**Background**

People amputated through the thigh need a leg that lets them walk, take stairs step over step, sit and kneel. Prosthetists buy it from a specialist maker's dealers, then fit and adjust it with hand tools. The product is a complete above-knee prosthetic leg with an electronically controlled knee. The first is for a right side. It is a premium product: safety and gait come before cost.

**Goals**

- Carry a wearer of 150 kg, including the full 1,470 N on toe or heel.
- Hold back at least 140 N m of knee bending, up to 70° of bend.
- Bend to at least 105°, and bear 100 N m against the end of bending when kneeling.
- Set resistance to bending and to straightening separately, each within 0.2 s.
- Run 120 hours per charge at 3.7 V, and recharge overnight without being opened.
- Go to a safe resistance if power fails.
- Stay on the limb without straps.

**Constraints**

- Whole leg: 3.4 kg. Knee no wider than 85 mm, to pass under trousers.
- Knee centre 490 mm above the sole for the first wearer; one stock of parts must cover at least 150 mm of knee height.
- Foot for a 260 mm shoe. A model of the limb is supplied.
- Socket and foot must be exchangeable through the trade's pyramid adapter (50 mm sphere, four M8 screws), tilting at least 6° each way, and a 34 mm tube.
- Use from -5 to 40 °C, in rain, sweat and dust; no bathing.
- Structural testing to ISO 10328, with 3 million cycles.
- 1,500 legs a year. The maker's trade is precision orthopaedic components; it has no composite lay-up.

The designer's answer:

**What the wearer's weight does to the leg**

1. **Toe load sets the structure.** The toe load acts 134 mm ahead of the ankle: 1,470 N x 0.134 m = 197 N m. With the toes turned out it acts about 137 mm ahead of the knee axis, so the straight knee sees 201 N m.
2. **Stairs set the brake**, and kneeling sets the stop at the other end.

**Braking a knee that must also swing freely**

3. **Use oil, not a motor or a friction brake.** A 0.5 N m motor needs a 280:1 reducer to hold 140 N m, and the shin could then not swing by itself. A brake disc of 30 mm mean radius, with two faces at a friction of 0.3, needs 7.8 kN of clamping. A damper makes its own force, and needs power only to set its valves.
4. **Put a linear damper behind a single axis.** Its pin is 32 mm from the knee axis and its lower pivot 180 mm below. A 25 mm bore less a 12 mm rod leaves 378 mm². At 200 bar that is 7.6 kN, or 227 N m at 45° of bend, 163 N m at 70° and 78 N m at 90°. The linkage passes dead centre near 105°, where braking is nil; by then a seat should carry the wearer.
5. **Run the rod through both ends.** A single rod would displace 4.9 cm³ over the 43 mm stroke. With equal areas, a 1.7 cm³ sprung compensator only has to follow temperature and hold a small reserve.
6. **Give each direction its own valve.** Two galleries with opposed check balls and rotary spools separate bending from straightening. A quarter turn at the gearmotor's 600°/s takes 0.15 s. Pressure pushes a 6 mm spool with 565 N, so it rests on a thrust bearing rated at 590 N static. That leaves only 4%, and nothing in the model yet keeps the oil below 200 bar: a relief valve has to be worked out. Breaking the spool loose may take 0.08 N m of the motor's 0.09 N m at stall; this is an estimate to be tested. A quarter turn in 0.2 s needs 450°/s, which the motor keeps only up to 0.09 x (1 - 450 / 600) = 0.0225 N m. Before release, the spool must turn with less than that at full pressure.
7. **Help the shin forward with a spring** under the tail rod. It gives about 28 N in the straight knee and 60 N at dead centre.

**Keeping the stop forces out of the plastic**

8. **Mould the shin frame in PA6-GF30.** A milled aluminium shell with the same 4 mm wall would weigh twice as much, and 1,500 a year should repay a mould, which is still to be costed.
9. **Close the big forces in metal.** At full extension the head's two noses land about 24 mm ahead of the axis: 201 / 0.0241 = 8.3 kN. A 7075 stop block carries the bumpers and surrounds both bearing inserts, so this force returns to the axis without crossing the frame.
10. **Use a hollow 12 mm hardened shaft in two needle bearings.** The bearings take 8.3 - 1.5 = 6.8 kN together. With 13 mm from bearing to fork leg, the shaft sees 3,400 x 13 / 159 = about 280 MPa.
11. **Limit bending with an exchangeable acetal block.** Without it the lever would meet the stop block only at 135°, but this socket would touch the calf sooner; the fitted one stops the knee at 120°. A second block comes with the leg, for a socket tilted back by more than 2°: it is 2.6 mm thicker at its middle and stops the knee at 115°, which makes room for the whole 7° of tilt.

**One leg, many heights, and a load signal that survives cutting**

12. **Cut a tube to length.** A telescopic tube would add a second clamp and its mass. Ours is supplied 251.5 mm long and may be cut to 71.5 mm, which gives 180 mm of knee height. This wearer's is 91.5 mm.
13. **Measure load in the ankle receiver.** Gauges on the tube could end up beside the clamp after cutting and read its squeeze. They sit in a neck of 30 mm outside and 22 mm bore instead, which the tube surrounds with 0.3 mm of clearance. The toe load gives 197,000 / 1,884 = 105 MPa there. Titanium grade 5 suits that repeated stress: smooth, it endures about 500 MPa, which leaves room for the notches at the neck's ends.

**A foot without a hinge**

14. **Let two tapered leaves bend.** Laminate would be lighter and livelier, but we can't lay it up. A steel keel worked at 400 MPa could be 8 mm thick, yet would weigh half as much again as 15 mm of 7075. The forged 7075 keel sees 112 MPa at the foot of its shank and about 119 MPa in its bend. It is stiff, so about 20 mm of foam cushions the heel.

**Holding the limb**

15. **Nest a soft socket in a stiff one.** An LDPE inner socket seals by suction, with a one-way valve that lets air out. The 4 mm polycarbonate frame has two windows; the posts between them carry the whole knee moment at each step, so they need an endurance test. A forged 7075 cup spreads the load from the receiver into the frame.

**Power and water**

16. **Put one 1 Ah cell in the calf**, under a plastic cover that carries the charging coil. Sockets face down, so water drips off the leads. A 0.47 F reserve is meant to turn the bending valve to its stance setting if the cell is cut off.

**How the pieces are made**

- Frame, covers, collar and kneecap: injection moulded with draft. The board cover's open end leans 4°, as the halves of its mould shut on each other there. The frame's bearing and pivot seats are bored afterwards.
- Guards and wedge: moulded rubber. Foot shell and sole: moulded foam, in two pieces so that the last draws out.
- Leaves and socket cup: forged 7075, then drilled; the leaves' sides have 3° of draft.
- Head, stop block, tube clamp and motor plate: milled 7075.
- Cylinder: sawn from its own extrusion, then bored and cross-drilled; pressed balls shut the outer ends of the four ports.
- Rods: turned 42CrMo4, ground and hard chromed. Main shaft and damper pin: hardened 100Cr6.
- Receivers: turned titanium, then milled and tapped.
- Sockets: formed sheet, trimmed afterwards.
- Bought: needle and thrust bearings, seals, snap rings, gearmotors, gauges, cell, coil and screws.

**Order of assembly and service**

1. Join the rods through the piston and fit them in the cylinder. Add caps, spring tube, snap rings, valves and motor plate; fill with oil.
2. Pin the damper to the knee head.
3. Bond the tube clamp into the frame, then fit electronics, stop block, inserts and bearings.
4. Lower in damper and head; fit pivot pins, magnet and main shaft. Lock the shaft with two set screws.
5. Plug the motor, cell and coil leads through the cell's bay. Close the covers and guards.
6. Bond the gauged receiver into its tube and calibrate it.
7. Cut the tube, plug in its lead, set toe-out, and clamp it. Fit foot and socket, then align both pyramids.

The cell comes out behind two screws. Foot, tube adapter and socket come off with hand tools.

**Check against the brief**

- 150 kg and ISO 10328 with 3 million cycles: to be tested. The standard's static loads are well above 1,470 N, and the sums for them come first. The bumpers see about 37 MPa under toe load, which squeezes the 2.5 mm that stands proud by about 1 mm. That is much for polyurethane at each step, so a larger or harder pad has to be worked out. The cylinder's wall is only 1.2 mm outside the filler plug's thread, and 0.7 mm between that thread and the snap ring's groove, so it needs a proof-pressure test.
- 140 N m up to 70°: to be tested. The linkage gives at least 163 N m at 200 bar, but the cylinder must first pass its proof pressure.
- Bending 105°: met, 120°. The socket then clears the calf by an estimated 5 mm; more than 2° of backward tilt needs the thicker stop, which leaves 115°.
- Kneeling, 100 N m: about 14 MPa on the acetal; to be tested.
- Separate resistances: met, each direction has its own spool, ball and motor. 0.2 s: missed at full pressure, by estimate, though it takes 0.15 s at the motor's speed without load. How to let the spool turn with less than 0.0225 N m there has to be worked out, then tested.
- 120 hours: allows 1,000 mAh / 120 h = 8.3 mA on average; to be tested. At 0.25 A an overnight charge suffices: 1,000 mAh / 250 mA = 4 h, and somewhat more as the current tapers.
- Safe resistance without power: to be tested once the spool turns more easily, as the reserve has to turn it too.
- Holding without straps: to be tested on the wearer.
- 3.4 kg: missed. The estimate is 3.8 kg, the price of aluminium and polycarbonate. Would the buyer pay for leaves and a socket frame bought in as carbon laminate, whose saving has to be worked out, or accept 3.8 kg?
- Width 85 mm: met, 76 mm over the axis caps.
- Knee height: met, 490 mm, with 180 mm of range for the 150 mm asked.
- Shoe of 260 mm: met, the foot is 257 mm long.
- Pyramid tilt 6°: met, 7° each way, with the stop caveat above.
- Trade's adapter and tube: met, a 50 mm sphere with four M8 screws, and a 34 mm tube.
- Temperature, rain, sweat and dust: to be tested. The knee sheds drips but is not waterproof.
- Cost: not costed.

The extension spring has little room for coils. With 19.5 working coils of 1.4 mm wire its estimated fatigue safety would be just under 1.1, where 1.2 is comfortable. With 20.5 coils of 1.3 mm wire the same stroke stresses it 14% less, which gives about 1.25. It still needs an endurance test, as a break could leave the shin behind and trip the wearer. Its push is nearly a third weaker than the thicker wire's, so the swing has to be tried with it.

**Stiff valves**

The model that follows still has the stiff spools, the small bumper pads and the metal leaves, and no relief valve. It holds only the fitted flexion stop; the second is the same piece drawn with a STOP_ANGLE of 20. The spools hold up its release, since a late valve can cause a fall, and so do the missing relief valve, the bumper pads, the spring's endurance test, the trial of the swing and every other test still open above; the weight awaits the buyer's answer.

design.py (build123d, millimetres) builds the pieces and their assembly, and ends with product, the parts list, where each made piece names the folder of its shop programs. Its other words: bodies: what moves as one, the first standing still; joins: how the copies of a body hold; joints: a tree, each at 0 in the pose drawn; after: joints that move first; holds_by: the pair that keeps a setting, or hand, or load; stops: copies that meet at the end of a range; loops: pins that close a linkage; springs: their two ends; order: each copy with the way it comes from, and how far; show: about six seconds of the product at work; stands: false if it is held, hung or bolted down; carries: the load of its use; yearly: how many are made in a year; spec: the ratings, loads, sizes and flows of such a product; drives: what moves each axis; harnesses: wires and cables with their ends, holds and runs, cut to length. Part 1 of 3:

FILE: design.py
"""Above-knee prosthetic leg, right side: suction socket, hydraulic knee with two servo valves, sensor tube and spring foot."""
import math
from functools import cache

from build123d import *


def sin(degrees):
    return math.sin(math.radians(degrees))


def cos(degrees):
    return math.cos(math.radians(degrees))


def tan(degrees):
    return math.tan(math.radians(degrees))


PITCH = {1.6: 0.35, 2: 0.4, 3: 0.5, 4: 0.7, 5: 0.8, 6: 1, 8: 1.25, 12: 1.75}  # ISO 261 coarse threads
CLEAR = {1.6: 1.8, 2: 2.2, 3: 3.4, 4: 4.5, 5: 5.5, 6: 6.6, 8: 8.5, 12: 13}  # clearance holes
SINK = {4: 9.4, 6: 14, 8: 18, 12: 27.2}  # countersinks for ISO 10642 heads
FINE = 1  # pitch of plugs, pivot pins and the suction valve
LEAD = 0.5  # lead-in of shafts and bores
EDGE = 0.3  # lead-in of small pieces
BOND = 0.1  # glue line
PLAY = 0.04  # off the diameter of what slides
TIGHT = 0.03  # press fit
SNUG = 0.02  # off the seat of a drawn cup, or off a ground journal
SEAL_LEAD, SEAL_SLOPE = 0.35, 30  # lead-in of the bores that a seal enters
DRAFT, FORGE_DRAFT = 1, 3
SHUT_OFF = 4  # lean to the pull where the halves of a mould shut on each other

# Skeleton: the toes point to -x, and the tube stands on the z axis
ANKLE_Z = 136  # centre of the lower dome
TOE_OUT = 11
KNEE_X, KNEE_Z = 8, 490
PIVOT_Z = 310  # the damper's lower pivot
BEND = 30
FULL_BEND, STOP_ANGLE = 135, 15  # without a flexion stop, and what the fitted stop takes off; the second stop takes off 20
LEVER, LEVER_RISE = 32, 13  # knee axis to damper pin, and its angle above level in the straight knee
ALIGN = 7  # tilt of a pyramid each way

# Modular pyramid adapter: four M8 screws on an undercut square, over a dome of 50 sphere diameter
DOME_R, DOME_BASE, DOME_TOP = 25, 13.5, 22
PYRAMID, PYRAMID_TOP, UNDERCUT, ROOT_R = 16.5, 36, 8, 2.3
BASE_W, BASE_R, BASE_BOTTOM, BASE_SCREW, BASE_TAP = 19, 4, 18, 8, 11  # the knee's pyramid stands in a square seat
BASE_PLAY = 0.15  # off the square, so that the screw draws it flat onto the seat's floor; epoxy fills it, and bears the side force
PEG_D, PEG_BOTTOM, PEG_R, DOWEL_D, DOWEL_L, DOWEL_Z = 20, 4, 1.5, 5, 30, 9.5  # the foot's pyramid is bonded and pinned in a bore
RECEIVER_D, RECEIVER_MOUTH, RECEIVER_TOP, RECEIVER_BEVEL = 42, 17, 42, 3.5
POCKET, POCKET_R, POCKET_TOP = 26, 5, 37.5
ALIGN_SCREW, ALIGN_SCREW_Z, ALIGN_SHORT, ALIGN_LONG = 8, 31, 14, 22
NECK_D, NECK_TOP = 34, 48
STUD_D, STUD_TOP, SOCKET_BOLT = 20, 51, 12  # the receiver turns on its pilot until the bolt clamps it

# Socket, about the upper dome's centre. Rows: height, front, back, inner side, outer side
SOCKET_ROWS = [(42, -10, 10, -10, 10), (51, -22, 22, -22, 22), (60, -34, 34, -34, 34), (71, -50, 42, -46, 45), (88, -64, 51, -56, 55),
               (112, -76, 62, -66, 65), (140, -84, 67, -72, 71), (172, -89, 70, -75, 74), (206, -93, 72, -78, 77), (242, -97, 74, -81, 79), (280, -100, 76, -84, 81),
               (320, -103, 79, -88, 83), (360, -106, 82, -91, 85), (400, -108, 85, -94, 87), (440, -110, 88, -96, 89), (520, -114, 94, -100, 93)]
SOCKET_WALL, LINER_WALL, LINER_GAP = 4, 2.5, 0.7  # each formed one needs its tolerance
BRIM = [376, 394, 416, 428, 427, 412, 378, 340, 312, 308, 334, 361]  # heights at even steps round, from the back by the outer side
FLARE = [11, 7, 4, 3, 3, 4, 7, 9, 10, 12, 16, 16]  # how far it rolls outward there; behind on the inner side it is the sitting bone's shelf
BRIM_LEVEL, MODEL_TOP = 370, 440
ROLL_ROWS = [(42, 0, 0), (140, 0, 0), (330, 1, 0), (350, 1, 0.18), (BRIM_LEVEL, 1, 1), (380, 1, 1.45), (395, 1, 1.7), (520, 0, 1.8)]  # level, and its shares of the brim's wave and flare
UPPER_LEVELS = [*range(160, 320, 20), *range(320, 400, 10), *range(400, 521, 15)]
BRIM_FREE = 10  # the soft brim stands above the frame
BRIM_CENTRE = -14
FRONT_WINDOW, BACK_WINDOW = (131, 268, 102, 118, 194), (148, 286, 102, 118, -13)  # bottom, top, the widths there, and the way it faces
WINDOW_R = 32
ANCHOR_WALL, ANCHOR_GLUE, ANCHOR_FLOOR, ANCHOR_TOP, ANCHOR_HUB = 2.5, 0.4, 60, 102, 28
VALVE_AT, VALVE_TURN, VALVE_DIP = (-30, -37, 79), 237, 39  # the flattened seat, and the way it faces
VALVE_D, VALVE_FLANGE, VALVE_FLANGE_T, VALVE_RING_D, VALVE_RING_T = 24, 32, 1.5, 36, 5
VALVE_BORE, VALVE_CAP_D, VALVE_CAP_T, VALVE_STEM, VALVE_R = 16, 30, 8, 11, 2.5
VALVE_SEAL, VALVE_GLAND, VALVE_GLAND_DEEP = (16, 1.5), 20, 1.2
GASKET_D, GASKET_T, GASKET_GAP = 32, 1, 0.8  # one on each side of the inner socket
UMBRELLA_D, UMBRELLA_STEM, UMBRELLA_WEB, UMBRELLA_ROOM, UMBRELLA_SEAT = 10, 2, 1.5, 11, 6  # lets air out at each step, and none in
VENT_D, VENT_CIRCLE, VENTS = 1.5, 6, 4

# Shin frame. Rows: height, front, radius of the front corners
FRAME_ROWS = [(275, -24, 22), (335, -25, 22), (392, -26, 22), (420, -33, 20), (448, -39, 18), (516, -40.5, 18)]
FRAME_BOTTOM, FRAME_NECK, FRAME_WALL = 254, 275, 4
FRAME_BACK, BACK_LEAN, BACK_R = 37, 12, 18  # the calf, from the neck upward
FRAME_HALF, SIDE_LEAN = 26, 1.6
FRAME_FRONT_TOP, CHEEK_R, CHEEK_FRONT = 498, 19, (-13, -5)
FRAME_EDGE = [(19, 466), (20, 441), (33, 415), (49, 391), (58, 379)]  # the open back, from the cheek down to the calf
EDGE_R = 12
GATE_D, GATE_SINK = 9, 1  # a pocket in the lower rim keeps the sprue's stub off the tube clamp
AXIS_SEAT, AXIS_SEAT_D, PIVOT_SEAT, PIVOT_SEAT_D = 31.3, 26, 26, 18  # spot faces for the inserts
GUARD_T, GUARD_R = 2.6, 22
GUARD_FRONT = [(-25, 491.7), (-20, 457), (-8, 427), (7, 403), (27, 372), (47, 347)]
GUARD_BACK = [(22, 465), (23, 442), (36, 417), (51.5, 393), (59.5, 382)]
KNEECAP_BOTTOM, KNEECAP_TOP, KNEECAP_BACK, KNEECAP_WALL, KNEECAP_R = 492, 513, -14, 2.3, 4
TOP_PLUG_X, TOP_PLUG_Y, TOP_PLUG_D = -23, 17, 8
AXIS_CAP_D, AXIS_CAP_H, AXIS_CAP_T, AXIS_CAP_RING = 25, 5, 1.7, 14
BEAD, BEAD_W, BEAD_SLOPE = 0.35, 1.6, 20  # the cap snaps into a groove of the bearing insert
COLLAR_BOTTOM, COLLAR_WALL = 222, 2.5
COLLAR = (-31, 41, 32, 29, 22)  # front, back, half width, front and back corner radii
COLLAR_WINDOW_W, COLLAR_WINDOW_H, COLLAR_WINDOW_Z = 34, 13, 243  # shows the clamp's slit
KEY_HOLE = 9  # passes the clamp screws and their key

# Knee head, about the knee axis, with the knee straight
HEAD_HALF, HUB_R, EAR_R, PYRAMID_BACK = 20, 13, 9.5, 3
NOSE_X, NOSE_UNDER, NOSE_TOP, NOSE_ROOT, HEAD_FILLET = -28.5, 3, 7, -22, 7
FORK, FORK_ROOF, FORK_BACK, FORK_R = 12.6, 11, 22.5, 3.5
SHAFT_D, SHAFT_L, SHAFT_BORE = 12, 65, 6
LOCK_SCREW, LOCK_L, LOCK_Y, LOCK_TURN, FLAT_R, FLAT_W = 5, 6, 14, 190, 5.4, 5.2  # two set screws bear on flats of the shaft
NEEDLE_D, NEEDLE_L, NEEDLE_WALL, NEEDLE, NEEDLES = 16, 10, 0.5, 1.5, 22  # HK1210
THRUST_D, THRUST_T = 19.8, 1  # centred by the stop block's bores
INSERT_D, INSERT_L, INSERT_FLANGE, INSERT_FLANGE_T = 20, 15.2, 25, 1.7
PIN_D, PIN_L, BUSH_D = 8, 40, 10
MAGNET_D, MAGNET_T = 20, 5

# Stop block, about the knee axis: a yoke that carries both bearings and both stops, so that their forces meet in metal
BLOCK_TOP, BLOCK_BOTTOM, LEDGE_X, LEDGE_UNDER, STOP_SEAT_R = 0.5, -38, -18.5, -8, 5.6
YOKE_INSIDE, YOKE_R, YOKE_FRONT, YOKE_BACK, YOKE_FILLET = 20.5, 14, 120, -55, 10  # its cheeks; their edges leave the round at these angles
YOKE_COVE = 115  # the back edge turns so far round the socket's receiver, which leans over a cheek in the bent knee
FRAME_SCREW, FRAME_SCREW_L, YOKE_SCREW_X, YOKE_SCREW_Z = 4, 10, (-21, -9.5, 2), -31  # under the guards
BUMPER_X, BUMPER_Y, BUMPER_W, BUMPER_L, BUMPER_T, BUMPER_R = -24.5, 13.2, 9.5, 13.5, 5, 2.5
STOP_W, STOP_H, STOP_Z, STOP_R, STOP_SCREW_Y, STOP_SCREW_Z, STOP_SEAT, STOP_BORE = 40, 20, -27, 3, 12, -22, 3, 6
HALL_FRONT, HALL_BACK, HALL_W, HALL_LEAD_X, HALL_WAY, HALL_PADS = -40, -11, 11, -36.5, 7, 2
HALL_BAR_X, HALL_BAR_W, HALL_SCREW_Y = -33, 6, 16  # its screws lie under the top plugs

# Damper, about its lower pivot, z along the rod
CYLINDER_R, BLOCK_R, CYLINDER_HALF, CYLINDER_BOTTOM, CYLINDER_TOP = 16, 25.5, 20, 38, 128
LEG_R, LEG_INSIDE, LEG_BUSH_L = 8, 13.5, 6
BORE, BORE_BOTTOM, BORE_TOP, CAP_D, CAP_T = 25, 54, 113, 26, 10
CAP_LEAD, CAP_SLOPE = 0.4, 20  # ISO 3601-2 lead-in for the caps' O-rings, at each mouth and again past its snap ring groove
PORT_RELIEF_D, PORT_RELIEF = 25.4, 4  # the piston's ring passes the upper ports untouched
CLIP_GROOVE, CLIP_SLOT, CLIP_T = 27.2, 1.3, 1.2  # DIN 472 26 x 1.2
ROD_D, ROD_L, TAIL_L, ROD_THREAD, ROD_STUD, ROD_TAP = 12, 66, 58, 8, 11, 14
RELIEF_D, RELIEF = 6.3, 2.5
FINE_RELIEF, FINE_RELIEF_DEEP = 2, 0.75  # beside fine threads
PISTON_T = 10
EYE_D, EYE_W, EYE_NECK, EYE_NECK_D = 18, 12, 15, 11.5
PISTON_SEAL, CAP_SEAL, SPOOL_SEAL, COMPENSATOR_SEAL = (20, 1.8), (23.5, 1.5), (4.5, 1), (6, 1.5)  # O-rings: bore and cord
PISTON_GLAND, CAP_GLAND, SPOOL_GLAND, COMPENSATOR_GLAND = (20.1, 2.15), (23.6, 2), (4.5, 1.5), (6.1, 2)  # their grooves: diameter and width
GLIDE_BORE, GLIDE_W = 23.1, 2  # PTFE ring over the piston's O-ring, in an ISO 7425-1 groove
GUIDE_BORE = ROD_D + PLAY  # pressing closes it by 0.02, and the rods' chrome takes as much
GUIDE_D, GUIDE_L, ROD_SEAL_L, CAP_LIP, CAP_LIP_BORE, WIPER_T = 16, 5, 3, 1.5, 12.2, 3.5  # a guide bush shuts each cap's U-cup in
CUP_D, CUP_BORE, CUP_FLOOR, CUP_END, CUP_FLANGE, CUP_VENT = 15.9, 14.5, -39.5, -41, 1.5, 3
SPRING_D, SPRING_WIRE, SPRING_COILS, SPRING_FREE = 13.8, 1.3, 20.5, 119.5  # shot-peened; 28 N in the straight knee, 60 N at the dead centre
BUTTON_D, BUTTON_T, BUTTON_STEM, TAIL_BORE, TAIL_HOLLOW = 14.3, 1.2, 6, 9, 34  # the spring's seat, in the tail rod's hollow end
VALVE_CIRCLE, VALVE_SPREAD = 19, 40  # flexion valve, compensator and extension valve stand on an arc behind the bore
SPOOL_D, SPOOL_L, SPOOL_SEAL_Z, SPOOL_WAY, SPOOL_PORT, SPOOL_PLAY = 6, 24, 7, 8, 3, 0.015
SPOOL_FOOT, SPOOL_SLOT, SPOOL_TURN = 3, 3.5, 90
FINGER_R, FINGER_W, FINGER_T = 5.4, 2, 2.7  # it meets the ends of a pocket in the motor plate, open and shut
NOTCH_TURN, NOTCH = 22, 0.5  # V notches run out from the port's edges, and meter from 59 to 85 degrees
BALANCE_Z, BALANCE_W, BALANCE_DEEP = 12, 1.6, 0.6  # a ring and two flutes lead the pressure round to the far side
GALLERY, PORT, PORT_BALL, PORT_IN = 3.5, 2.93, 3, 2  # a pressed ball shuts each cross drilling
PLUG_D, PLUG_L, WELL_D, WELL_FLOOR = 8, 8, 6.9, 104
CHECK_BALL, CHECK_SPRING_D, CHECK_WIRE, CHECK_WELL = 5, 4.8, 0.4, 6.2
CHECK_SEAT_L, CHECK_SEAT_LAND, CHECK_SEAT_STEM = 15.5, 4.5, 5.5
COMPENSATOR_D, COMPENSATOR_L, COMPENSATOR_FLOOR, COMPENSATOR_Z = 8.5, 6, 51, 83  # as filled at 20 C, to 2 bar; it takes the swell of the oil from -10 to 85 C, and holds a reserve
COMPENSATOR_STEM_D, COMPENSATOR_STEM_L, COMPENSATOR_SPRING_D, COMPENSATOR_WIRE = 6, 14, 7.7, 0.7
COMPENSATOR_X, FILLER_D, FEED_SEAT_L, BLEED = 19.3, 10, 3, 0.06  # it feeds through a third ball, and takes oil back only past a flat on that ball's seat
FEED_D, FEED_SLOPE = 2, 42  # drilled through the cylinder's mouth
COMPENSATOR_VENT, COMPENSATOR_VENT_Z = 1.5, 54
PLATE_T, PLATE_SCREW, PLATE_SCREW_SEAT, PLATE_SCREW_BORE, MOTOR_SEAT, PLATE_SINK_D = 10, 4, 5.5, 7.5, 1.7, 3.2
PROBE_D, PROBE_L, PROBE_TIP, PROBE_X, PROBE_DEEP = 3, 10, 0.8, 12, 7  # the oil's thermistor, set in the motor plate with heat-conducting epoxy
RACE_D, RACE_T, RACE_WASHER, RACE_BALLS = 8, 3.5, 1, 6  # thrust ball bearing F3-8M
MOTOR_W, MOTOR_H, MOTOR_GEARS, MOTOR_CAN, MOTOR_L = 12, 10, 9, 15, 32  # N20 gearmotor with encoder
MOTOR_SHAFT, MOTOR_FLAT, MOTOR_SHAFT_L, MOTOR_BOSS, MOTOR_SCREWS = 3, 2.5, 10, 4, 9
PIVOT_THREAD, PIVOT_INSERT_D, PIVOT_FLANGE, PIVOT_FLANGE_T, PIVOT_INSIDE = 10, 14, 17, 1.2, 20.2
PIVOT_HOLE = 14.4  # the inserts float in the frame, and are bonded on a mandrel through the clamp's posts
PIVOT_HEAD_D, PIVOT_HEAD_T, PIVOT_KEY, PIVOT_KEY_DEEP = 15, 2.5, 5, 3.5

# Electronics, on the calf's face: x across, y up the calf, z outward
COVER_W, COVER_L, COVER_R, COVER_Y, COVER_T, COVER_SKIN, COVER_SEAT = 42, 70, 8, 37, 4, 1.5, 1.2
COVER_SCREWS, COVER_HOLE, COVER_SINK, COVER_BOSS, COVER_RIM = (8, 66), 2.5, 4.8, 8.6, 2
BAY_W, BAY_L, BAY_R = 31, 48, 3.5  # its round corners keep the cell off both ends
CELL_W, CELL_L, CELL_T, PAD_D, PAD_T = 30, 42, 8, 25, 1.5
COIL_D, COIL_T, VIBRATOR_D, VIBRATOR_T, VIBRATOR_Y = 26, 1, 10, 2.7, 43
CARRIER_W, CARRIER_ENDS, CARRIER_FACE, CARRIER_T = 32, (34, 102), -7.5, 1.5  # below it, the cell's bay opens on the sockets
CARRIER_SCREWS = [(side * 7.5, 66.5) for side in (-1, 1)]
RESERVE_W, RESERVE_L, RESERVE_Y, RESERVE_H = 16, 26, 85, 3.8  # a blister over the reserve capacitor
BOSS_D, PILOT, STAND_OFF, BOSS_BACK = 4.8, 1.8, 1.5, -5.2
BOARD_W, BOARD_L, BOARD_T, BOARD_Y = 32, 76, 1.6, 64
BOARD_HOLES = [(side * 12.5, y) for y in (-2, 26) for side in (-1, 1)]
BOARD_REST = -27
HOOD_T, HOOD_ROOM, HOOD_GAP, HOOD_WELL, HOOD_LIP = 1, 2.7, 0.3, 4.8, 33  # the board cover sheds water over the carrier, and ends above the sockets
HOOD_R, HOOD_WELL_R = 0.5, 0.25  # its inside corners, and those beside the screw heads; the outside ones have one wall more
BUZZER_Y, SOUND_D, SOUND_PITCH = 31.5, 1, 2.5  # holes too fine for a drop to pass

# Tube clamp and sensor tube: 34 mm modular system
TUBE_D, TUBE_BORE, TUBE_TOP = 34, 28.6, 270
TUBE_UNCUT, TUBE_NO_CUT = 430, 250  # its upper end as supplied, and the printed mark down to which the fitter cuts it to the wearer
SENSOR_D, SENSOR_TOP, SENSOR_BORE, SENSOR_BORE_TOP = 30, 73, 22, 69  # the ankle receiver's measuring neck: the whole load passes through it
SPIGOT_TOP, SPIGOT_BORE, SPIGOT_ROOT_BORE, SPIGOT_STEP, SPIGOT_R = 104, 22, 16, 88, 2  # its thick root keeps the clamp's squeeze off the neck
SKIRT_BORE, SKIRT_GAP, SKIRT_MOUTH = 30.6, 0.5, 1.2  # below the spigot the tube hangs clear of neck and receiver
TUBE_SEAL, TUBE_GLAND, TUBE_SEAL_Z = (30, 1), (31.6, 1.3), 46.5  # keeps grit out of that gap
CLAMP_D, CLAMP_BOTTOM, CLAMP_TOP, CLAMP_FLANGE_T, CLAMP_WAY = 41, 224, 275, 3, 36
SLEEVE_TOP, SLEEVE_BACK, SLEEVE_DECK, SLEEVE_INSIDE, SLEEVE_R, NECK_WALL = 296, 19, 7, 19.5, 8, 3.75  # the plug runs on up the frame's milled neck, open behind for the motors
NECK_SCREW_X, NECK_SCREW_Z, NECK_TAP = (10.5, 18.5), (261, 269), 7.5  # under the collar
POST_W, POST_INSIDE, POST_T = 14, 8.3, 4.9  # two posts carry the inner ends of the pivot pins
LUG_BACK, LUG_HALF, LUG_R, SLIT, SLIT_Z, SLIT_FRONT = 32, 15, 7, 2, 248, 2
CLAMP_SCREW, CLAMP_SCREW_X, CLAMP_SCREW_Z = 5, 21, (230, 241)  # 7 N m each; they pass close by the tube, so that the lugs don't tip into it
GAUGE_W, GAUGE_L, GAUGE_T, GAUGE_Z = 7, 9, 0.3, 53  # inside the measuring neck, at its middle

# Foot, before it is turned out. Rows: along, inner side, outer side, sole, top, widest line, fullness of the top
FOOT_ROWS = [(-180, -30, 24, 8, 24, 15, 3), (-166, -36, 42, 4, 28, 14, 3), (-150, -40, 48, 1, 31, 13, 3), (-128, -43, 49, 0, 36, 13, 2.6), (-108, -40, 46, 2, 44, 15, 2.2),
             (-88, -37, 44, 4, 56, 17, 2.1), (-58, -35, 40, 6, 84, 22, 2.2), (-30, -34, 37, 5, 116, 24, 2.8), (0, -34, 35, 0, 126, 24, 3), (22, -31, 32, 0, 124, 24, 3),
             (36, -24, 25, 1, 116, 24, 3), (45, -15, 16, 5, 100, 26, 2.8), (50, -6, 7, 14, 70, 30, 2.4)]
FOOT_TOP, SOLE_FULL = 82, 4.5
OPENING_X, OPENING_L, OPENING_W = -5, 96, 57
BED_X, BED_L, BED_Z = -12, 80, 28  # the hollow narrows down to the heel leaf, whose end lies under the back wall
INSTEP = [(-14, 57), (-50, 57), (-120, 19.5)]  # roof of the tunnel over the keel; before it the toe sits in a snug pocket
TOES = [(-207, -21, 19, 11), (-201, -2, 18, 9), (-196, 13, 17, 8), (-188, 26, 16, 7.5), (-177, 37, 15, 7)]  # tip, side, height, radius
TOE_L, TOE_LIFT = 46, 6
ADAPTER_FLANGE, ADAPTER_UNDER, ADAPTER_WAIST, ADAPTER_WAIST_Z, ADAPTER_COVE, ADAPTER_END_D, ADAPTER_END = 44, 8, 37, -3, 22, 35, -41
SHANK_X, SHANK_BOLT, SHANK_BOLTS, SHANK_TAP = 2, 8, (-9, -32), 15.3
SHANK_R = 4  # root of the keel's seat, which the toe load pulls open at each step; the keel's edge is chamfered to clear it
KEEL_PATH = [41, (65, 77), 94, (80, 13), 12]  # along its back: straights, and bends by radius and angle
KEEL_T, KEEL_W = [15, 15, 13, 7, 6, 6], [32, 50, 52, 56, 56, 56]
TOE_BALL = (9, 15)  # where the toe load acts, from the end of the long straight
HEEL_BOLT, HEEL_BOLTS, HEEL_LAP = 6, (16, 33), 44
HEEL_PATH, HEEL_T, HEEL_W = [HEEL_LAP, (60, 20), 48], [8.5, 12, 10.5, 6], [36, 40, 40, 38]
LEAF_R = 14  # corners of both leaves
WEDGE_W, WEDGE_FROM, WEDGE_TO = 30, -19, -2

# Worked out from the above
PIN_AT = (LEVER * cos(LEVER_RISE), LEVER * sin(LEVER_RISE))
MOST_BEND = FULL_BEND - STOP_ANGLE
BLOCK_FACE = LEVER * cos(LEVER_RISE - FULL_BEND) - EAR_R
FLANK = LEVER_RISE - math.degrees(math.acos((HUB_R - EAR_R) / LEVER))  # the way that the lever's underside faces
STOP_SLOPE = MOST_BEND - FLANK - 180
STOP_T = STOP_Z * tan(STOP_SLOPE) - HUB_R / cos(STOP_SLOPE) - BLOCK_FACE
HALL_SCREWS = [(HALL_BAR_X, side * HALL_SCREW_Y) for side in (-1, 1)]
GATE_X = FRAME_BACK - FRAME_WALL / 2 - 2 * BOND
POST_TOP = PIVOT_Z + POST_W / 2
TUBE_BOTTOM = ANKLE_Z + RECEIVER_TOP + SKIRT_GAP
COIL_Z = COVER_T - COVER_SKIN - COIL_T
HOOD_SEAT = CARRIER_T + STAND_OFF + BOARD_T + HOOD_T
HOOD_H = HOOD_SEAT + HOOD_ROOM
ANCHOR_DEPTH = ANCHOR_GLUE + ANCHOR_WALL
BRIM_ROWS = [(360 * k / len(BRIM), BRIM[k % len(BRIM)], FLARE[k % len(BRIM)]) for k in range(-1, len(BRIM) + 2)]
INSERT_IN = HEAD_HALF + THRUST_T + PLAY
VALVE_TURNS = (-VALVE_SPREAD, VALVE_SPREAD)
FLEXION_AT, EXTENSION_AT = [(VALVE_CIRCLE * cos(turn), VALVE_CIRCLE * sin(turn)) for turn in VALVE_TURNS]
COMPENSATOR_AT = (COMPENSATOR_X, 0)
FEED_WELL, FEED_SEAT_Z = FILLER_D - FINE, WELL_FLOOR - FEED_SEAT_L
SPOOL_PORT_Z = BORE_BOTTOM + PORT_IN - CYLINDER_BOTTOM
PORTS = [(turn, z) for z in (BORE_TOP - PORT_IN, BORE_BOTTOM + PORT_IN) for turn in VALVE_TURNS]
BALL_ON_SEAT = math.sqrt(CHECK_BALL ** 2 - GALLERY ** 2) / 2
BALL_IN_SPRING = math.sqrt(CHECK_BALL ** 2 - (CHECK_SPRING_D - 2 * CHECK_WIRE) ** 2) / 2
CHECK_ROOM = CYLINDER_TOP - PLUG_L - WELL_FLOOR
CHECK_SPRING_L = CHECK_ROOM - BALL_ON_SEAT - BALL_IN_SPRING
VALVE_GRIP = SOCKET_WALL + ANCHOR_DEPTH + LINER_WALL + 2 * GASKET_GAP
SCREW_TIP = PYRAMID / 2 - (PYRAMID_TOP - ALIGN_SCREW_Z) * tan(UNDERCUT)


def damper_line(bend):
    """From the damper's lower pivot to its upper pin."""
    return Vector(KNEE_X + LEVER * cos(LEVER_RISE - bend), 0, KNEE_Z - PIVOT_Z + LEVER * sin(LEVER_RISE - bend))


DAMPER_L = damper_line(BEND).length
DAMPER_LEAN = math.degrees(math.asin(damper_line(BEND).X / DAMPER_L))
PISTON_Z = DAMPER_L - EYE_NECK - ROD_L - PISTON_T
SPRING_L = PISTON_Z - TAIL_L - BUTTON_T - CUP_FLOOR

FOOT = Rot(0, 0, -TOE_OUT)
ANKLE = FOOT * Pos(0, 0, ANKLE_Z)
KNEE = Pos(KNEE_X, 0, KNEE_Z)
HEAD = KNEE * Rot(0, BEND, 0)
SOCKET = HEAD * Pos(PYRAMID_BACK, 0, 0)
DAMPER = Pos(0, 0, PIVOT_Z) * Rot(0, DAMPER_LEAN, 0)
CALF = Plane((FRAME_BACK, 0, FRAME_NECK), (0, 1, 0), (cos(BACK_LEAN), 0, -sin(BACK_LEAN))).location
BOARD = CALF * Pos(0, BOARD_Y, CARRIER_FACE - CARRIER_T - STAND_OFF) * Rot(0, 180, 0)
HOOD = CALF * Pos(0, 0, CARRIER_FACE) * Rot(0, 180, 0)
VALVE = Pos(VALVE_AT) * Rot(0, 0, VALVE_TURN) * Rot(0, 90 + VALVE_DIP, 0)
SIDES = [Rot(90, 0, 0), Rot(-90, 0, 0)]  # z outward on the inner and on the outer side of the leg
SCREW_TIPS = [Rot(0, 0, turn) * Pos(SCREW_TIP, 0, ALIGN_SCREW_Z) * Rot(0, 90 + UNDERCUT, 0) for turn in (0, 90, 180, 270)]
PYRAMID_ROOT = Pos(PYRAMID / 2 - (PYRAMID_TOP - DOME_TOP) * tan(UNDERCUT), 0, DOME_TOP) * Rot(0, UNDERCUT, 0)
DOWEL = Pos(-DOWEL_L / 2, 0, DOWEL_Z) * Rot(0, 90, 0)
FLIP = Rot(180, 0, 0)
LOW = (Align.CENTER, Align.CENTER, Align.MIN)
HIGH = (Align.CENTER, Align.CENTER, Align.MAX)
CUT = Mode.SUBTRACT


# Features that many pieces share

def half_section(*points):
    """Radii and heights of a turned shape."""
    with BuildSketch(Plane.XZ) as section:
        with BuildLine():
            Polyline(*dict.fromkeys(points), close=True)
        make_face()
    return section.sketch


def barrel(d, bottom, top, low=0, high=0):
    """A round length with its ends chamfered by low and high; a negative chamfer flares, as the mouth of a hole does."""
    r = d / 2
    with BuildPart() as part:
        revolve(half_section((0, bottom), (r - low, bottom), (r, bottom + abs(low)), (r, top - abs(high)), (r - high, top), (0, top)), Axis.Z)
    return part.part


def drilled(d, depth, angle=118):
    """A blind hole from z = 0 downward, with the drill's point."""
    with BuildPart() as hole:
        revolve(half_section((0, 0), (d / 2, 0), (d / 2, -depth), (0, -depth - d / 2 / tan(angle / 2))), Axis.Z)
    return hole.part


def tapped(d, depth, angle=118):
    """A blind thread from z = 0 downward, drilled two pitches deeper."""
    with BuildPart() as hole:
        Cylinder(d / 2, depth, align=HIGH)
        add(drilled(round(d - PITCH[d], 1), depth + 2 * PITCH[d], angle))
    return hole.part


def countersunk(d, depth):
    """A screw's clearance hole from z = 0 downward; its cone runs on above a face that slopes."""
    with BuildPart() as hole:
        add(barrel(CLEAR[d], -depth, LEAD, 0, (CLEAR[d] - SINK[d]) / 2 - LEAD))
    return hole.part


def seal_lead(d, size=SEAL_LEAD, slope=SEAL_SLOPE):
    """The cone at the mouth of a bore, from z = 0 downward."""
    with BuildPart() as cone:
        Cone(d / 2, d / 2 + size, size / tan(slope), align=HIGH)
    return cone.part


def sleeve(outside, inside, bottom, top):
    with BuildPart() as part:
        revolve(half_section((inside / 2, bottom), (outside / 2, bottom), (outside / 2, top), (inside / 2, top)), Axis.Z)
    return part.part


def groove(gland, z):
    """An O-ring's groove in a shaft."""
    root, width = gland
    return sleeve(root + 4 * width, root, z - width / 2, z + width / 2)


def row_at(rows, place):
    """The row at that place, on curves that pass through the given rows and never overshoot them."""
    rates = [[(v - u) / (b[0] - a[0]) for u, v in zip(a, b)] for a, b in zip(rows, rows[1:])]
    slopes = [rates[0], *([2 * p * q / (p + q) if p * q > 0 else 0 for p, q in zip(a, b)] for a, b in zip(rates, rates[1:])), rates[-1]]
    k = sum(place > row[0] for row in rows[1:-1])
    h = rows[k + 1][0] - rows[k][0]
    t = (place - rows[k][0]) / h
    return [(1 + 2 * t) * (1 - t) ** 2 * a + t * (1 - t) ** 2 * h * p + t * t * (3 - 2 * t) * b + t * t * (t - 1) * h * q
            for a, b, p, q in zip(rows[k], rows[k + 1], slopes[k], slopes[k + 1])]


def rows_inside(rows, wall, between):
    """Close rows of the surface that lies one wall inside the given one."""
    places = [a[0] + (b[0] - a[0]) * k / between for a, b in zip(rows, rows[1:]) for k in range(between)] + [rows[-1][0]]
    inside = []
    for place in places:
        row, ahead = row_at(rows, place), row_at(rows, place + 0.01)
        flares = [way * (ahead[k] - row[k]) / 0.01 for k, way in zip((1, 2, 3, 4), (-1, 1, -1, 1))]
        shift = wall * math.sin(math.atan(sum(flares) / 4))
        sides = [size - way * (wall * math.hypot(1, flare) - flare * shift) for size, way, flare in zip(row[1:5], (-1, 1, -1, 1), flares)]
        inside.append((place + shift, *sides, *row[5:]))
    return inside


# Socket

def socket_point(turn, level):
    """On the socket's outside. The upper levels wave with the brim, and roll outward."""
    _, brim, flare = row_at(BRIM_ROWS, turn % 360)
    _, wave, roll = row_at(ROLL_ROWS, level)
    z, front, back, inner, outer = row_at(SOCKET_ROWS, level + wave * (brim - BRIM_LEVEL))
    long, wide = (back - front) / 2 + roll * flare, min(outer - inner, back - front) / 2 + roll * flare
    return Vector((front + back) / 2 + long * cos(turn), (inner + outer) / 2 + wide * sin(turn), z)


def socket_ring(level, depth, flat):
    points = []
    for turn in range(0, 360, 15):
        point = socket_point(turn, level)
        outward = (socket_point(turn + 1, level) - socket_point(turn - 1, level)).cross(socket_point(turn, level + 0.1) - point).normalized()
        points.append(point - outward * depth)
    points = [(point.X, point.Y, points[0].Z) for point in points] if flat else points
    return Wire([Edge.make_spline(points, periodic=True, parameters=list(range(len(points) + 1)))])


@cache
def socket_body(depth, floor, seat, inset=0):
    """All that lies deeper than depth in the socket, and by inset more over the anchor, from a flat floor up, flattened under the valve."""
    lower = [(a[0] + b[0]) / 2 if between else b[0] for a, b in zip(SOCKET_ROWS, SOCKET_ROWS[1:]) for between in (True, False) if b[0] < UPPER_LEVELS[0]]
    levels = [SOCKET_ROWS[0][0], *lower, *UPPER_LEVELS]
    fading = [(0, 1), (ANCHOR_TOP, 1), (UPPER_LEVELS[0], 0), (levels[-1], 0)]
    with BuildPart() as body:
        add(Solid.make_loft([socket_ring(level, depth + inset * row_at(fading, level)[1], level in (levels[0], levels[-1])) for level in levels]))
        split(bisect_by=Plane.XY.offset(floor))
        split(bisect_by=Plane.XY.offset(MODEL_TOP), keep=Keep.BOTTOM)
        split(bisect_by=Plane(VALVE).offset(-seat), keep=Keep.BOTTOM)
    return body.part


def brim_line(radius, drop):
    step = 360 / len(BRIM)
    with BuildLine() as line:
        Spline([(BRIM_CENTRE + radius * cos(k * step), radius * sin(k * step), z - drop) for k, z in enumerate(BRIM)], periodic=True)
    return line.edge()


def brim_face(drop):
    """The trim line of the brim, carried level through the wall."""
    return Face.make_surface_from_curves(brim_line(60, drop), brim_line(150, drop))


def window_outline(window):
    bottom, top, narrow, wide, turn = window
    with BuildSketch(Plane((BRIM_CENTRE, 0, 0), (-sin(turn), cos(turn), 0), (cos(turn), sin(turn), 0))) as outline:
        Polygon((-narrow / 2, bottom), (narrow / 2, bottom), (wide / 2, top), (-wide / 2, top), align=None)
        fillet(outline.vertices(), WINDOW_R)
    return outline.sketch


def socket_frame_room():
    return socket_body(SOCKET_WALL, NECK_TOP + SOCKET_WALL, SOCKET_WALL)


def limb_room():
    return socket_body(SOCKET_WALL + LINER_GAP + LINER_WALL, ANCHOR_FLOOR + BOND + LINER_WALL, VALVE_GRIP - GASKET_GAP, ANCHOR_DEPTH)


def make_socket_frame():
    with BuildPart() as frame:
        add(socket_body(0, NECK_TOP + BOND, 0))
        extrude(brim_face(BRIM_FREE), 200, dir=(0, 0, 1), mode=CUT)
        add(socket_frame_room(), mode=CUT)
        extrude(window_outline(FRONT_WINDOW), 150, mode=CUT)
        extrude(window_outline(BACK_WINDOW), 150, mode=CUT)
        add(barrel(ANCHOR_HUB + 0.5, 0, ANCHOR_FLOOR), mode=CUT)
        with Locations(VALVE):
            Cylinder(VALVE_D / 2 + 0.25, 4 * VALVE_GRIP, mode=CUT)
    return frame.part


def make_inner_socket():
    with BuildPart() as socket:
        add(socket_body(SOCKET_WALL + LINER_GAP, ANCHOR_FLOOR + BOND, SOCKET_WALL + ANCHOR_DEPTH + GASKET_GAP, ANCHOR_DEPTH))
        extrude(brim_face(0), 200, dir=(0, 0, 1), mode=CUT)
        add(limb_room(), mode=CUT)
        with Locations(VALVE):
            Cylinder(VALVE_D / 2 + 0.25, 4 * VALVE_GRIP, mode=CUT)
    return socket.part


# Shin frame and its covers

def oval(z, front, back, half, front_r, back_r, grow=0):
    """A level section with flat sides and large corners."""
    with BuildSketch(Plane.XY.offset(z)) as section:
        with Locations(((front + back) / 2, 0)):
            Rectangle(back - front + 2 * grow, 2 * (half + grow))
        fillet(section.vertices().group_by(Axis.X)[0], front_r + grow)
        fillet(section.vertices().group_by(Axis.X)[-1], back_r + grow)
    return section.sketch


def frame_sizes(z):
    _, front, front_r = row_at(FRAME_ROWS, z)
    rise = z - FRAME_NECK
    return front, FRAME_BACK + rise * tan(BACK_LEAN), FRAME_HALF + rise * tan(SIDE_LEAN), front_r, BACK_R


@cache
def frame_body(grow):
    """The frame's untrimmed form, grown or shrunk all round."""
    heights = [FRAME_NECK + (FRAME_ROWS[-1][0] - FRAME_NECK) * k / 16 for k in range(17)]
    neck = frame_sizes(FRAME_NECK)
    with BuildPart() as body:
        loft([oval(z, *frame_sizes(z), grow) for z in heights])
        loft([oval(FRAME_BOTTOM, *neck, grow - 2 * BOND), oval(FRAME_NECK, *neck, grow)], ruled=True)
    return body.part


def cheek_end(radius):
    """Where the round of a cheek runs into the open back."""
    return KNEE_X + radius * cos(-20), KNEE_Z + radius * sin(-20)


def frame_outline():
    """The frame seen from the side."""
    top, calf = KNEE_Z + CHEEK_R, FRAME_EDGE[-1][1]
    with BuildSketch(Plane.XZ) as outline:
        with BuildLine():
            FilletPolyline(cheek_end(CHEEK_R), *FRAME_EDGE, (90, calf), radius=EDGE_R)
            Polyline((90, calf), (90, COLLAR_BOTTOM), (-60, COLLAR_BOTTOM), (-60, FRAME_FRONT_TOP), (CHEEK_FRONT[0], FRAME_FRONT_TOP), (CHEEK_FRONT[1], top), (KNEE_X, top))
            RadiusArc((KNEE_X, top), cheek_end(CHEEK_R), CHEEK_R)
        make_face()
    return outline.sketch


def bay_outline(z=0):
    with BuildSketch(Plane.XY.offset(z)) as outline:
        with Locations((0, COVER_Y)):
            RectangleRounded(BAY_W, BAY_L, BAY_R)
    return outline.sketch


def side_screws(*points):
    """Mouths of screw holes in both flat sides of the frame, z outward."""
    return [Pos(x, 0, z) * side * Pos(0, 0, max(frame_sizes(z)[2], FRAME_HALF - BOND)) for x, z in points for side in SIDES]


YOKE_SCREWS = side_screws(*[(KNEE_X + x, KNEE_Z + YOKE_SCREW_Z) for x in YOKE_SCREW_X])
NECK_SCREWS = side_screws(*zip(NECK_SCREW_X, NECK_SCREW_Z))


def neck_outline(gap=0):
    """The seat of the tube clamp in the frame."""
    return oval(FRAME_BOTTOM, *frame_sizes(FRAME_NECK), -NECK_WALL - gap)


@cache
def frame_room():
    """The moulded inside. Up to the sleeve's top, its front and sides keep the size of the neck."""
    with BuildPart() as stock:
        with Locations((SLEEVE_BACK, 0, FRAME_NECK)):
            Box(4 * FRAME_HALF, 4 * FRAME_HALF, SLEEVE_TOP - FRAME_NECK, align=(Align.MAX, Align.CENTER, Align.MIN))
        loft([oval(z, *frame_sizes(FRAME_NECK), grow - FRAME_WALL) for z, grow in ((FRAME_NECK, 0), (SLEEVE_TOP, 2 * BOND))], ruled=True, mode=CUT)
    with BuildPart() as room:
        add(frame_body(-FRAME_WALL))
        add(stock.part, mode=CUT)
    return room.part


def gate_pocket():
    with BuildPart() as pocket:
        with Locations((GATE_X, 0, FRAME_BOTTOM)):
            Cone(GATE_D / 2, GATE_D / 2 - GATE_SINK, GATE_SINK, align=LOW)
    return pocket.part


def make_shin_frame():
    with BuildPart() as frame:
        add(frame_body(0))
        extrude(frame_outline(), 60, both=True, mode=Mode.INTERSECT)
        add(frame_room(), mode=CUT)
        add(gate_pocket(), mode=CUT)
        extrude(neck_outline(), SLEEVE_TOP - FRAME_BOTTOM, mode=CUT)
        with Locations(*YOKE_SCREWS, *NECK_SCREWS):
            add(countersunk(FRAME_SCREW, 2 * FRAME_WALL), mode=CUT)
        with Locations(*[KNEE * side for side in SIDES]):
            add(barrel(INSERT_D + 2 * BOND, 0, 50), mode=CUT)
            add(barrel(AXIS_SEAT_D, AXIS_SEAT, 50), mode=CUT)
        with Locations(*[Pos(0, 0, PIVOT_Z) * side for side in SIDES]):
            add(barrel(PIVOT_HOLE, 0, 50), mode=CUT)
            add(barrel(PIVOT_SEAT_D, PIVOT_SEAT, 50), mode=CUT)
        extrude(CALF * bay_outline(1), -3 * FRAME_WALL, mode=CUT)  # the cell's bay
        with Locations(*[CALF * Pos(0, y) for y in COVER_SCREWS]):
            Cylinder(PILOT / 2, 3 * FRAME_WALL, mode=CUT)
        with Locations(*[CALF * Pos(*at) for at in CARRIER_SCREWS]):
            Cylinder(COVER_HOLE / 2, 3 * FRAME_WALL, mode=CUT)
    return frame.part


def guard_outline():
    top, seam = KNEE_Z + GUARD_R, KNEECAP_BACK + EDGE
    with BuildSketch(Plane.XZ) as outline:
        with BuildLine():
            Spline(*GUARD_FRONT)
            Polyline(GUARD_FRONT[-1], (80, GUARD_FRONT[-1][1]), (80, GUARD_BACK[-1][1]))
            FilletPolyline(cheek_end(GUARD_R), *GUARD_BACK, (80, GUARD_BACK[-1][1]), radius=EDGE_R)
            RadiusArc((KNEE_X, top), cheek_end(GUARD_R), GUARD_R)
            Polyline((KNEE_X, top), (seam, top), (seam + 1, GUARD_FRONT[0][1]), GUARD_FRONT[0])
        make_face()
    return outline.sketch


@cache
def guard_outside():
    with BuildPart() as band:
        add(frame_body(GUARD_T))
        extrude(Pos(0, -BOND, 0) * guard_outline(), 50, dir=(0, -1, 0), mode=Mode.INTERSECT)
        skin = band.faces().filter_by(GeomType.BSPLINE)
        fillet([edge for edge in band.edges() if sum(edge in face.edges() for face in skin) == 1], 1.8)
    return band.part


def guard_seat():
    """The frame with its glue line, as the guards close over its edge."""
    with BuildPart() as seat:
        with BuildSketch(Plane.XZ):
            add(Plane.XZ.to_local_coords(frame_outline()))
            offset(amount=2 * BOND, kind=Kind.INTERSECTION)
        extrude(amount=60, both=True)
        add(frame_body(BOND), mode=Mode.INTERSECT)
    return seat.part


@cache
def make_inner_guard():
    with BuildPart() as guard:
        add(guard_outside())
        add(frame_body(-FRAME_WALL), mode=CUT)
        add(guard_seat(), mode=CUT)
        with Locations(KNEE * SIDES[0]):
            add(barrel(AXIS_SEAT_D, 0, 50), mode=CUT)
    return guard.part


def make_outer_guard():
    with BuildPart() as guard:
        mirror(make_inner_guard(), about=Plane.XZ)
    return guard.part


def kneecap_body(wall):
    sizes, grow, top = frame_sizes(FRAME_FRONT_TOP), GUARD_T - wall, KNEECAP_TOP - wall
    with BuildPart() as body:
        loft([oval(KNEECAP_BOTTOM, *sizes, grow), oval(top, *sizes, grow - (top - KNEECAP_BOTTOM) * tan(DRAFT))], ruled=True)
        fillet(body.edges().group_by(Axis.Z)[-1], KNEECAP_R - wall)
        split(bisect_by=Plane((KNEECAP_BACK, 0, KNEECAP_TOP), z_dir=(cos(2 * DRAFT), 0, sin(2 * DRAFT))), keep=Keep.BOTTOM)
    return body.part


def make_kneecap():
    with BuildPart() as cap:
        add(kneecap_body(0))
        add(kneecap_body(KNEECAP_WALL), mode=CUT)
        with Locations(*[(TOP_PLUG_X, side * TOP_PLUG_Y, KNEECAP_TOP) for side in (-1, 1)]):
            Cylinder(TOP_PLUG_D / 2, 3 * KNEECAP_WALL, mode=CUT)
    return cap.part


def axis_cap_outside():
    with BuildPart() as cap:
        Cone(AXIS_CAP_D / 2, AXIS_CAP_D / 2 - AXIS_CAP_H * tan(3 * DRAFT), AXIS_CAP_H, align=LOW)
        fillet(cap.edges().sort_by(Axis.Z)[-1], 2)
        with Locations((0, 0, AXIS_CAP_H + 0.5)):
            Torus(AXIS_CAP_RING / 2, 1, mode=CUT)
    return cap.part


def axis_cap_inside():
    bore, roof = INSERT_D / 2, AXIS_CAP_H - AXIS_CAP_T
    with BuildPart() as room:
        revolve(half_section((0, 0), (bore, 0), (bore - BEAD, BEAD / tan(BEAD_SLOPE)), (bore - BEAD, BEAD_W - EDGE), (bore, BEAD_W), (bore, roof), (0, roof)), Axis.Z)
    return room.part


def make_axis_cap():
    with BuildPart() as cap:
        add(axis_cap_outside())
        add(axis_cap_inside(), mode=CUT)
    return cap.part


def collar_body(wall):
    top = FRAME_NECK - wall
    with BuildPart() as body:
        loft([oval(COLLAR_BOTTOM, *COLLAR, LEAD - wall), oval(top, *COLLAR, LEAD - wall - (top - COLLAR_BOTTOM) * tan(DRAFT))], ruled=True)
        fillet(body.edges().group_by(Axis.Z)[-1], 0.6 if wall else 2)
    return body.part

def collar_window():
    with BuildPart() as window:
        with BuildSketch(Plane.YZ.offset(LUG_BACK)):
            with Locations((0, COLLAR_WINDOW_Z)):
                RectangleRounded(COLLAR_WINDOW_W, COLLAR_WINDOW_H, 3)
        extrude(amount=2 * LUG_BACK, taper=-DRAFT)
    return window.part


def make_collar():
    with BuildPart() as collar:
        add(collar_body(0))
        add(collar_body(COLLAR_WALL), mode=CUT)
        add(collar_window(), mode=CUT)
        extrude(oval(FRAME_NECK, *frame_sizes(FRAME_NECK), BOND), -2 * COLLAR_WALL, mode=CUT)
        with Locations(*[Pos(CLAMP_SCREW_X, 0, z) * SIDES[1] for z in CLAMP_SCREW_Z]):
            add(barrel(KEY_HOLE, 0, 50), mode=CUT)
    return collar.part


def calf_body(lift):
    """The calf's back in its own frame, lifted outward."""
    with BuildPart() as body:
        loft([Pos(0, 0, lift) * CALF.inverse() * oval(z, *frame_sizes(z)) for z in (SLIT_Z - 10, FRAME_EDGE[-1][1])], ruled=True)
    return body.part


def cover_outside():
    with BuildPart() as body:
        with BuildSketch(Plane.XY.offset(-2 * COVER_T)):
            with Locations((0, COVER_Y)):
                RectangleRounded(COVER_W, COVER_L, COVER_R)
        extrude(amount=4 * COVER_T, taper=DRAFT)
        add(calf_body(COVER_T), mode=Mode.INTERSECT)
        with Locations(*[(0, y) for y in COVER_SCREWS]):
            Cylinder(COVER_HOLE / 2, 6 * COVER_T, mode=CUT)
            add(barrel(COVER_SINK, COVER_SEAT, 2 * COVER_T), mode=CUT)
    return body.part


def cover_inside():
    with BuildPart() as body:
        with BuildSketch(Plane.XY.offset(-2 * COVER_T)):
            with Locations((0, COVER_Y)):
                RectangleRounded(COVER_W - 2 * COVER_RIM, COVER_L - 2 * COVER_RIM, COVER_R - COVER_RIM)
        extrude(amount=4 * COVER_T, taper=DRAFT)
        add(calf_body(COVER_T - COVER_SKIN), mode=Mode.INTERSECT)
        with Locations(*[(0, y) for y in COVER_SCREWS]):
            Cylinder(COVER_BOSS / 2, 6 * COVER_T, mode=CUT)
        with Locations((0, COVER_Y)):
            Cylinder(COIL_D / 2 + EDGE, COVER_T - COVER_SKIN, align=LOW)  # seat of the charging coil
        add(calf_body(0))
    return body.part


def make_rear_cover():
    with BuildPart() as cover:
        add(cover_outside())
        add(cover_inside(), mode=CUT)
    return cover.part


# Foot shell

def foot_section(x, inner, outer, sole, top, widest, full):
    points = []
    for turn in range(-90, 270, 15):
        power, height = (full, top - widest) if 0 < turn < 180 else (SOLE_FULL, widest - sole)
        reach = (abs(cos(turn)) ** power + abs(sin(turn)) ** power) ** (-1 / power)
        points.append((x, (inner + outer) / 2 + (outer - inner) / 2 * reach * cos(turn), widest + height * reach * sin(turn)))
    return Face(Wire([Edge.make_spline(points, periodic=True, parameters=list(range(len(points) + 1)))]))


def toe(radius):
    """Along x from its tip, with the nail sunk into its top."""
    with BuildPart() as part:
        with BuildSketch():
            with Locations((TOE_L / 2, 0)):
                SlotOverall(TOE_L, 2 * radius)
            split(bisect_by=Plane.XZ)
        revolve(axis=Axis.X)
        with BuildSketch(Pos(1.1 * radius, 0, 0.86 * radius) * Rot(0, -8, 0)):
            Ellipse(0.7 * radius, 0.6 * radius)
        extrude(amount=radius, mode=CUT)
    return part.part


@cache
def foot_outside():
    with BuildPart() as foot:
        loft([foot_section(*row) for row in rows_inside(FOOT_ROWS, 0, 2)])
        split(bisect_by=Plane.XY.offset(FOOT_TOP), keep=Keep.BOTTOM)
        for x, y, z, radius in TOES:
            with Locations(Pos(x, y, z) * Rot(0, TOE_LIFT * radius / TOES[0][3] - 2, 0)):
                add(toe(radius))
    return foot.part


def foot_throat():
    with BuildPart() as throat:
        for x, length, z in ((BED_X, BED_L, BED_Z), (OPENING_X, OPENING_L, FOOT_TOP)):
            with BuildSketch(Pos(x, 0, z)):
                Ellipse(length / 2, OPENING_W / 2)
        loft()
    return throat.part


def from_side(*places):
    return [(place.position.X, place.position.Z) for place in places]


def foot_tunnel(roof):
    """As wide and as long as the leaves, from under the sole up to a line that runs from heel to toe."""
    toe, heel = KEEL[-1].position.X - BOND, HEEL[-1].position.X + BOND
    with BuildPart() as tunnel:
        with BuildSketch(Pos(toe, 0, -1)):
            RectangleRounded(BED_X - toe, KEEL_W[-1], 1, align=(Align.MIN, Align.CENTER))
            RectangleRounded(heel - toe, HEEL_W[1], LEAF_R, align=(Align.MIN, Align.CENTER))
        extrude(amount=FOOT_TOP)
        with BuildSketch(Plane.XZ):
            Polygon((roof[0][0], -2), *roof, (roof[-1][0], -2), align=None)
        extrude(amount=KEEL_W[-1], both=True, mode=Mode.INTERSECT)
    return tunnel.part


def leaf_room():
    return foot_tunnel(from_side(HEEL[-1] * Pos(2, 0), HEEL[2]) + INSTEP + from_side(KEEL[-1] * Pos(2, 0, -KEEL_T[-1])))


def sole_room():
    """All that lies under both leaves."""
    return foot_tunnel(from_side(HEEL[-1] * Pos(2, 0, -HEEL_T[-1]), HEEL[2] * Pos(0, 0, -HEEL_T[2]), HEEL[0] * Pos(0, 0, -HEEL_T[0] - 1),
                                 KEEL[-2] * Pos(-LEAF_R / 2, 0), KEEL[-1] * Pos(2, 0)))


def make_sole():
    # The leaves' bed with the heel's cushion is moulded apart and bonded in, so that the shell's last draws out
    with BuildPart() as sole:
        add(foot_outside())
        add(sole_room(), mode=Mode.INTERSECT)
    return sole.part


def make_foot_shell():
    with BuildPart() as shell:
        add(foot_outside())
        add([foot_throat(), leaf_room()], mode=CUT)
    return shell.part


# Pyramid adapters

def dome_radius(z):
    return math.sqrt(DOME_R ** 2 - z ** 2)


def dome():
    with BuildPart() as part:
        Sphere(DOME_R)
        split(bisect_by=Plane.XY.offset(DOME_BASE))
        split(bisect_by=Plane.XY.offset(DOME_TOP), keep=Keep.BOTTOM)
    return part.part


def pyramid_flanks():
    """What is cut from a stub to leave the standard male adapter: an undercut square with a round root."""
    with BuildPart() as flank:
        with Locations(PYRAMID_ROOT):
            Box(PYRAMID, 2 * PYRAMID, PYRAMID, align=(Align.MIN, Align.CENTER, Align.MIN))
        fillet(flank.edges().filter_by(Axis.Y).sort_by(Axis.X)[0], ROOT_R)
    return [Rot(0, 0, turn) * flank.part for turn in (0, 90, 180, 270)]


def make_knee_pyramid():
    with BuildPart() as part:
        with BuildSketch(Plane.XY.offset(BASE_BOTTOM)):
            RectangleRounded(BASE_W - BASE_PLAY, BASE_W - BASE_PLAY, BASE_R)
        extrude(amount=PYRAMID_TOP - BASE_BOTTOM)
        chamfer(part.edges().group_by(Axis.Z)[0], EDGE)
        add(pyramid_flanks(), mode=CUT)
        with Locations(Pos(0, 0, BASE_BOTTOM) * FLIP):
            add(tapped(BASE_SCREW, BASE_TAP), mode=CUT)
    return part.part


def make_foot_pyramid():
    with BuildPart() as part:
        add(barrel(PEG_D - PLAY, PEG_BOTTOM, PYRAMID_TOP, PEG_R))
        add(pyramid_flanks(), mode=CUT)
        with Locations(DOWEL):
            Cylinder((DOWEL_D + SNUG) / 2, 2 * DOWEL_L, mode=CUT)
    return part.part


def receiver():
    """The standard female adapter: a seat for the dome, and four M8 screws square to the pyramid's faces."""
    with BuildPart() as part:
        add(barrel(RECEIVER_D, RECEIVER_MOUTH, RECEIVER_TOP, LEAD, RECEIVER_BEVEL))
        Sphere(DOME_R, mode=CUT)
        with BuildSketch():
            RectangleRounded(POCKET, POCKET, POCKET_R)
        extrude(amount=POCKET_TOP, mode=CUT)
        with Locations(*SCREW_TIPS):
            Cylinder(ALIGN_SCREW / 2, RECEIVER_D, align=LOW, mode=CUT)
    return part.part


def make_socket_receiver():
    with BuildPart() as part:
        add(receiver())
        add(barrel(NECK_D, RECEIVER_TOP, NECK_TOP, 0, LEAD))
        add(barrel(STUD_D - PLAY, NECK_TOP, STUD_TOP, 0, LEAD))
        Hole(SOCKET_BOLT / 2)
    return part.part


def tube_seat(d):
    """Height at that diameter of the cone on the measuring neck, which leads the seal on and carries the tube."""
    return SENSOR_TOP + (SENSOR_D - d) / 2 / tan(SEAL_SLOPE)


def make_ankle_receiver():
    d = TUBE_BORE - BOND
    with BuildPart() as part:
        add(receiver())
        revolve(half_section((0, RECEIVER_TOP), (SENSOR_D / 2, RECEIVER_TOP), (SENSOR_D / 2, SENSOR_TOP), (d / 2, tube_seat(d)), (0, tube_seat(d))), Axis.Z)
        add(barrel(d, tube_seat(d), SPIGOT_TOP, 0, 1))  # bonded in the tube
        for z in (RECEIVER_TOP, tube_seat(d)):
            fillet(part.edges().filter_by(GeomType.CIRCLE).filter_by_position(Axis.Z, z - BOND, z + BOND).sort_by(SortBy.RADIUS)[0], SPIGOT_R)
        add(barrel(SPIGOT_ROOT_BORE, DOME_TOP, SPIGOT_TOP), mode=CUT)
        with Locations(FLIP):
            add(drilled(SENSOR_BORE, SENSOR_BORE_TOP), mode=CUT)
        with Locations((0, 0, SPIGOT_TOP)):
            add(drilled(SPIGOT_BORE, SPIGOT_TOP - SPIGOT_STEP), mode=CUT)
    return part.part


def anchor_outside():
    return socket_body(SOCKET_WALL + ANCHOR_GLUE, NECK_TOP + SOCKET_WALL + BOND, SOCKET_WALL + BOND)


def anchor_inside():
    return socket_body(SOCKET_WALL + ANCHOR_DEPTH, ANCHOR_FLOOR, SOCKET_WALL + ANCHOR_DEPTH)


def make_socket_anchor():
    """A forged cup, bonded into the frame's end and clamped to it by the valve. It leads the knee's moment into the shell at 120 mm across."""
    with BuildPart() as anchor:
        add(anchor_outside())
        split(bisect_by=Plane.XY.offset(ANCHOR_TOP), keep=Keep.BOTTOM)
        add(anchor_inside(), mode=CUT)
        add(barrel(ANCHOR_HUB, NECK_TOP, ANCHOR_FLOOR))
        add(barrel(STUD_D, NECK_TOP, STUD_TOP + LEAD, -EDGE), mode=CUT)
        with Locations((0, 0, ANCHOR_FLOOR)):
            add(countersunk(SOCKET_BOLT, ANCHOR_FLOOR - NECK_TOP), mode=CUT)
        with Locations(VALVE):
            Cylinder(VALVE_D / 2 + 0.25, 2 * VALVE_GRIP, mode=CUT)
    return anchor.part


# Suction valve, about its seat on the socket frame

def make_valve_housing():
    with BuildPart() as housing:
        add(barrel(VALVE_FLANGE, -VALVE_GRIP - VALVE_FLANGE_T, -VALVE_GRIP))
        add(barrel(VALVE_D, -VALVE_GRIP, VALVE_RING_T, 0, LEAD))
        add(groove((VALVE_D - 2 * FINE_RELIEF_DEEP, FINE_RELIEF), -FINE_RELIEF), mode=CUT)
        Cylinder(VALVE_BORE / 2, 4 * VALVE_GRIP, mode=CUT)
        add(barrel(VALVE_GLAND, VALVE_RING_T - VALVE_GLAND_DEEP, VALVE_RING_T), mode=CUT)
    return housing.part


def make_valve_ring():
    with BuildPart() as ring:
        add(barrel(VALVE_RING_D, 0, VALVE_RING_T - EDGE))
        fillet(ring.edges().sort_by(Axis.Z)[-1], VALVE_R)
        Cylinder(VALVE_D / 2, 4 * VALVE_RING_T, mode=CUT)
    return ring.part


def make_valve_plug():
    with BuildPart() as plug:
        add(barrel(VALVE_CAP_D, 0, VALVE_CAP_T))
        fillet(plug.edges().sort_by(Axis.Z)[-1], VALVE_R)
        add(barrel(VALVE_BORE, -VALVE_STEM, 0, 1))
        add(groove((VALVE_BORE - 2 * FINE_RELIEF_DEEP, FINE_RELIEF), -FINE_RELIEF - LEAD), mode=CUT)
        add(barrel(UMBRELLA_ROOM, UMBRELLA_SEAT, VALVE_CAP_T), mode=CUT)
        add(barrel(UMBRELLA_D, -VALVE_STEM, UMBRELLA_SEAT - UMBRELLA_WEB), mode=CUT)
        Hole(UMBRELLA_STEM / 2)
        with PolarLocations(VENT_CIRCLE / 2, VENTS):
            Hole(VENT_D / 2)
    return plug.part


# Knee joint

def head_outline():
    """Hub, lever ear and stop nose, from the side."""
    hub, ear = (HUB_R * cos(FLANK), HUB_R * sin(FLANK)), (PIN_AT[0] + EAR_R * cos(FLANK), PIN_AT[1] + EAR_R * sin(FLANK))
    corner = (PIN_AT[0] + math.sqrt(EAR_R ** 2 - (DOME_BASE - PIN_AT[1]) ** 2), DOME_BASE)
    with BuildSketch(Plane.XZ) as outline:
        Circle(HUB_R)
        with BuildLine():
            Polyline(ear, hub, (0, NOSE_UNDER), (NOSE_X, NOSE_UNDER), (NOSE_X, NOSE_TOP), (NOSE_ROOT, DOME_BASE), corner)
            RadiusArc(corner, ear, EAR_R)
        make_face()
        fillet(outline.vertices().sort_by_distance((-HUB_R, NOSE_UNDER, 0))[0], HEAD_FILLET)
    return outline.sketch


BASE_SEAT = Pos(PYRAMID_BACK, 0, FORK_ROOF) * FLIP
LOCKS = [Pos(0, side * LOCK_Y) * Rot(0, 90 - LOCK_TURN, 0) for side in (-1, 1)]
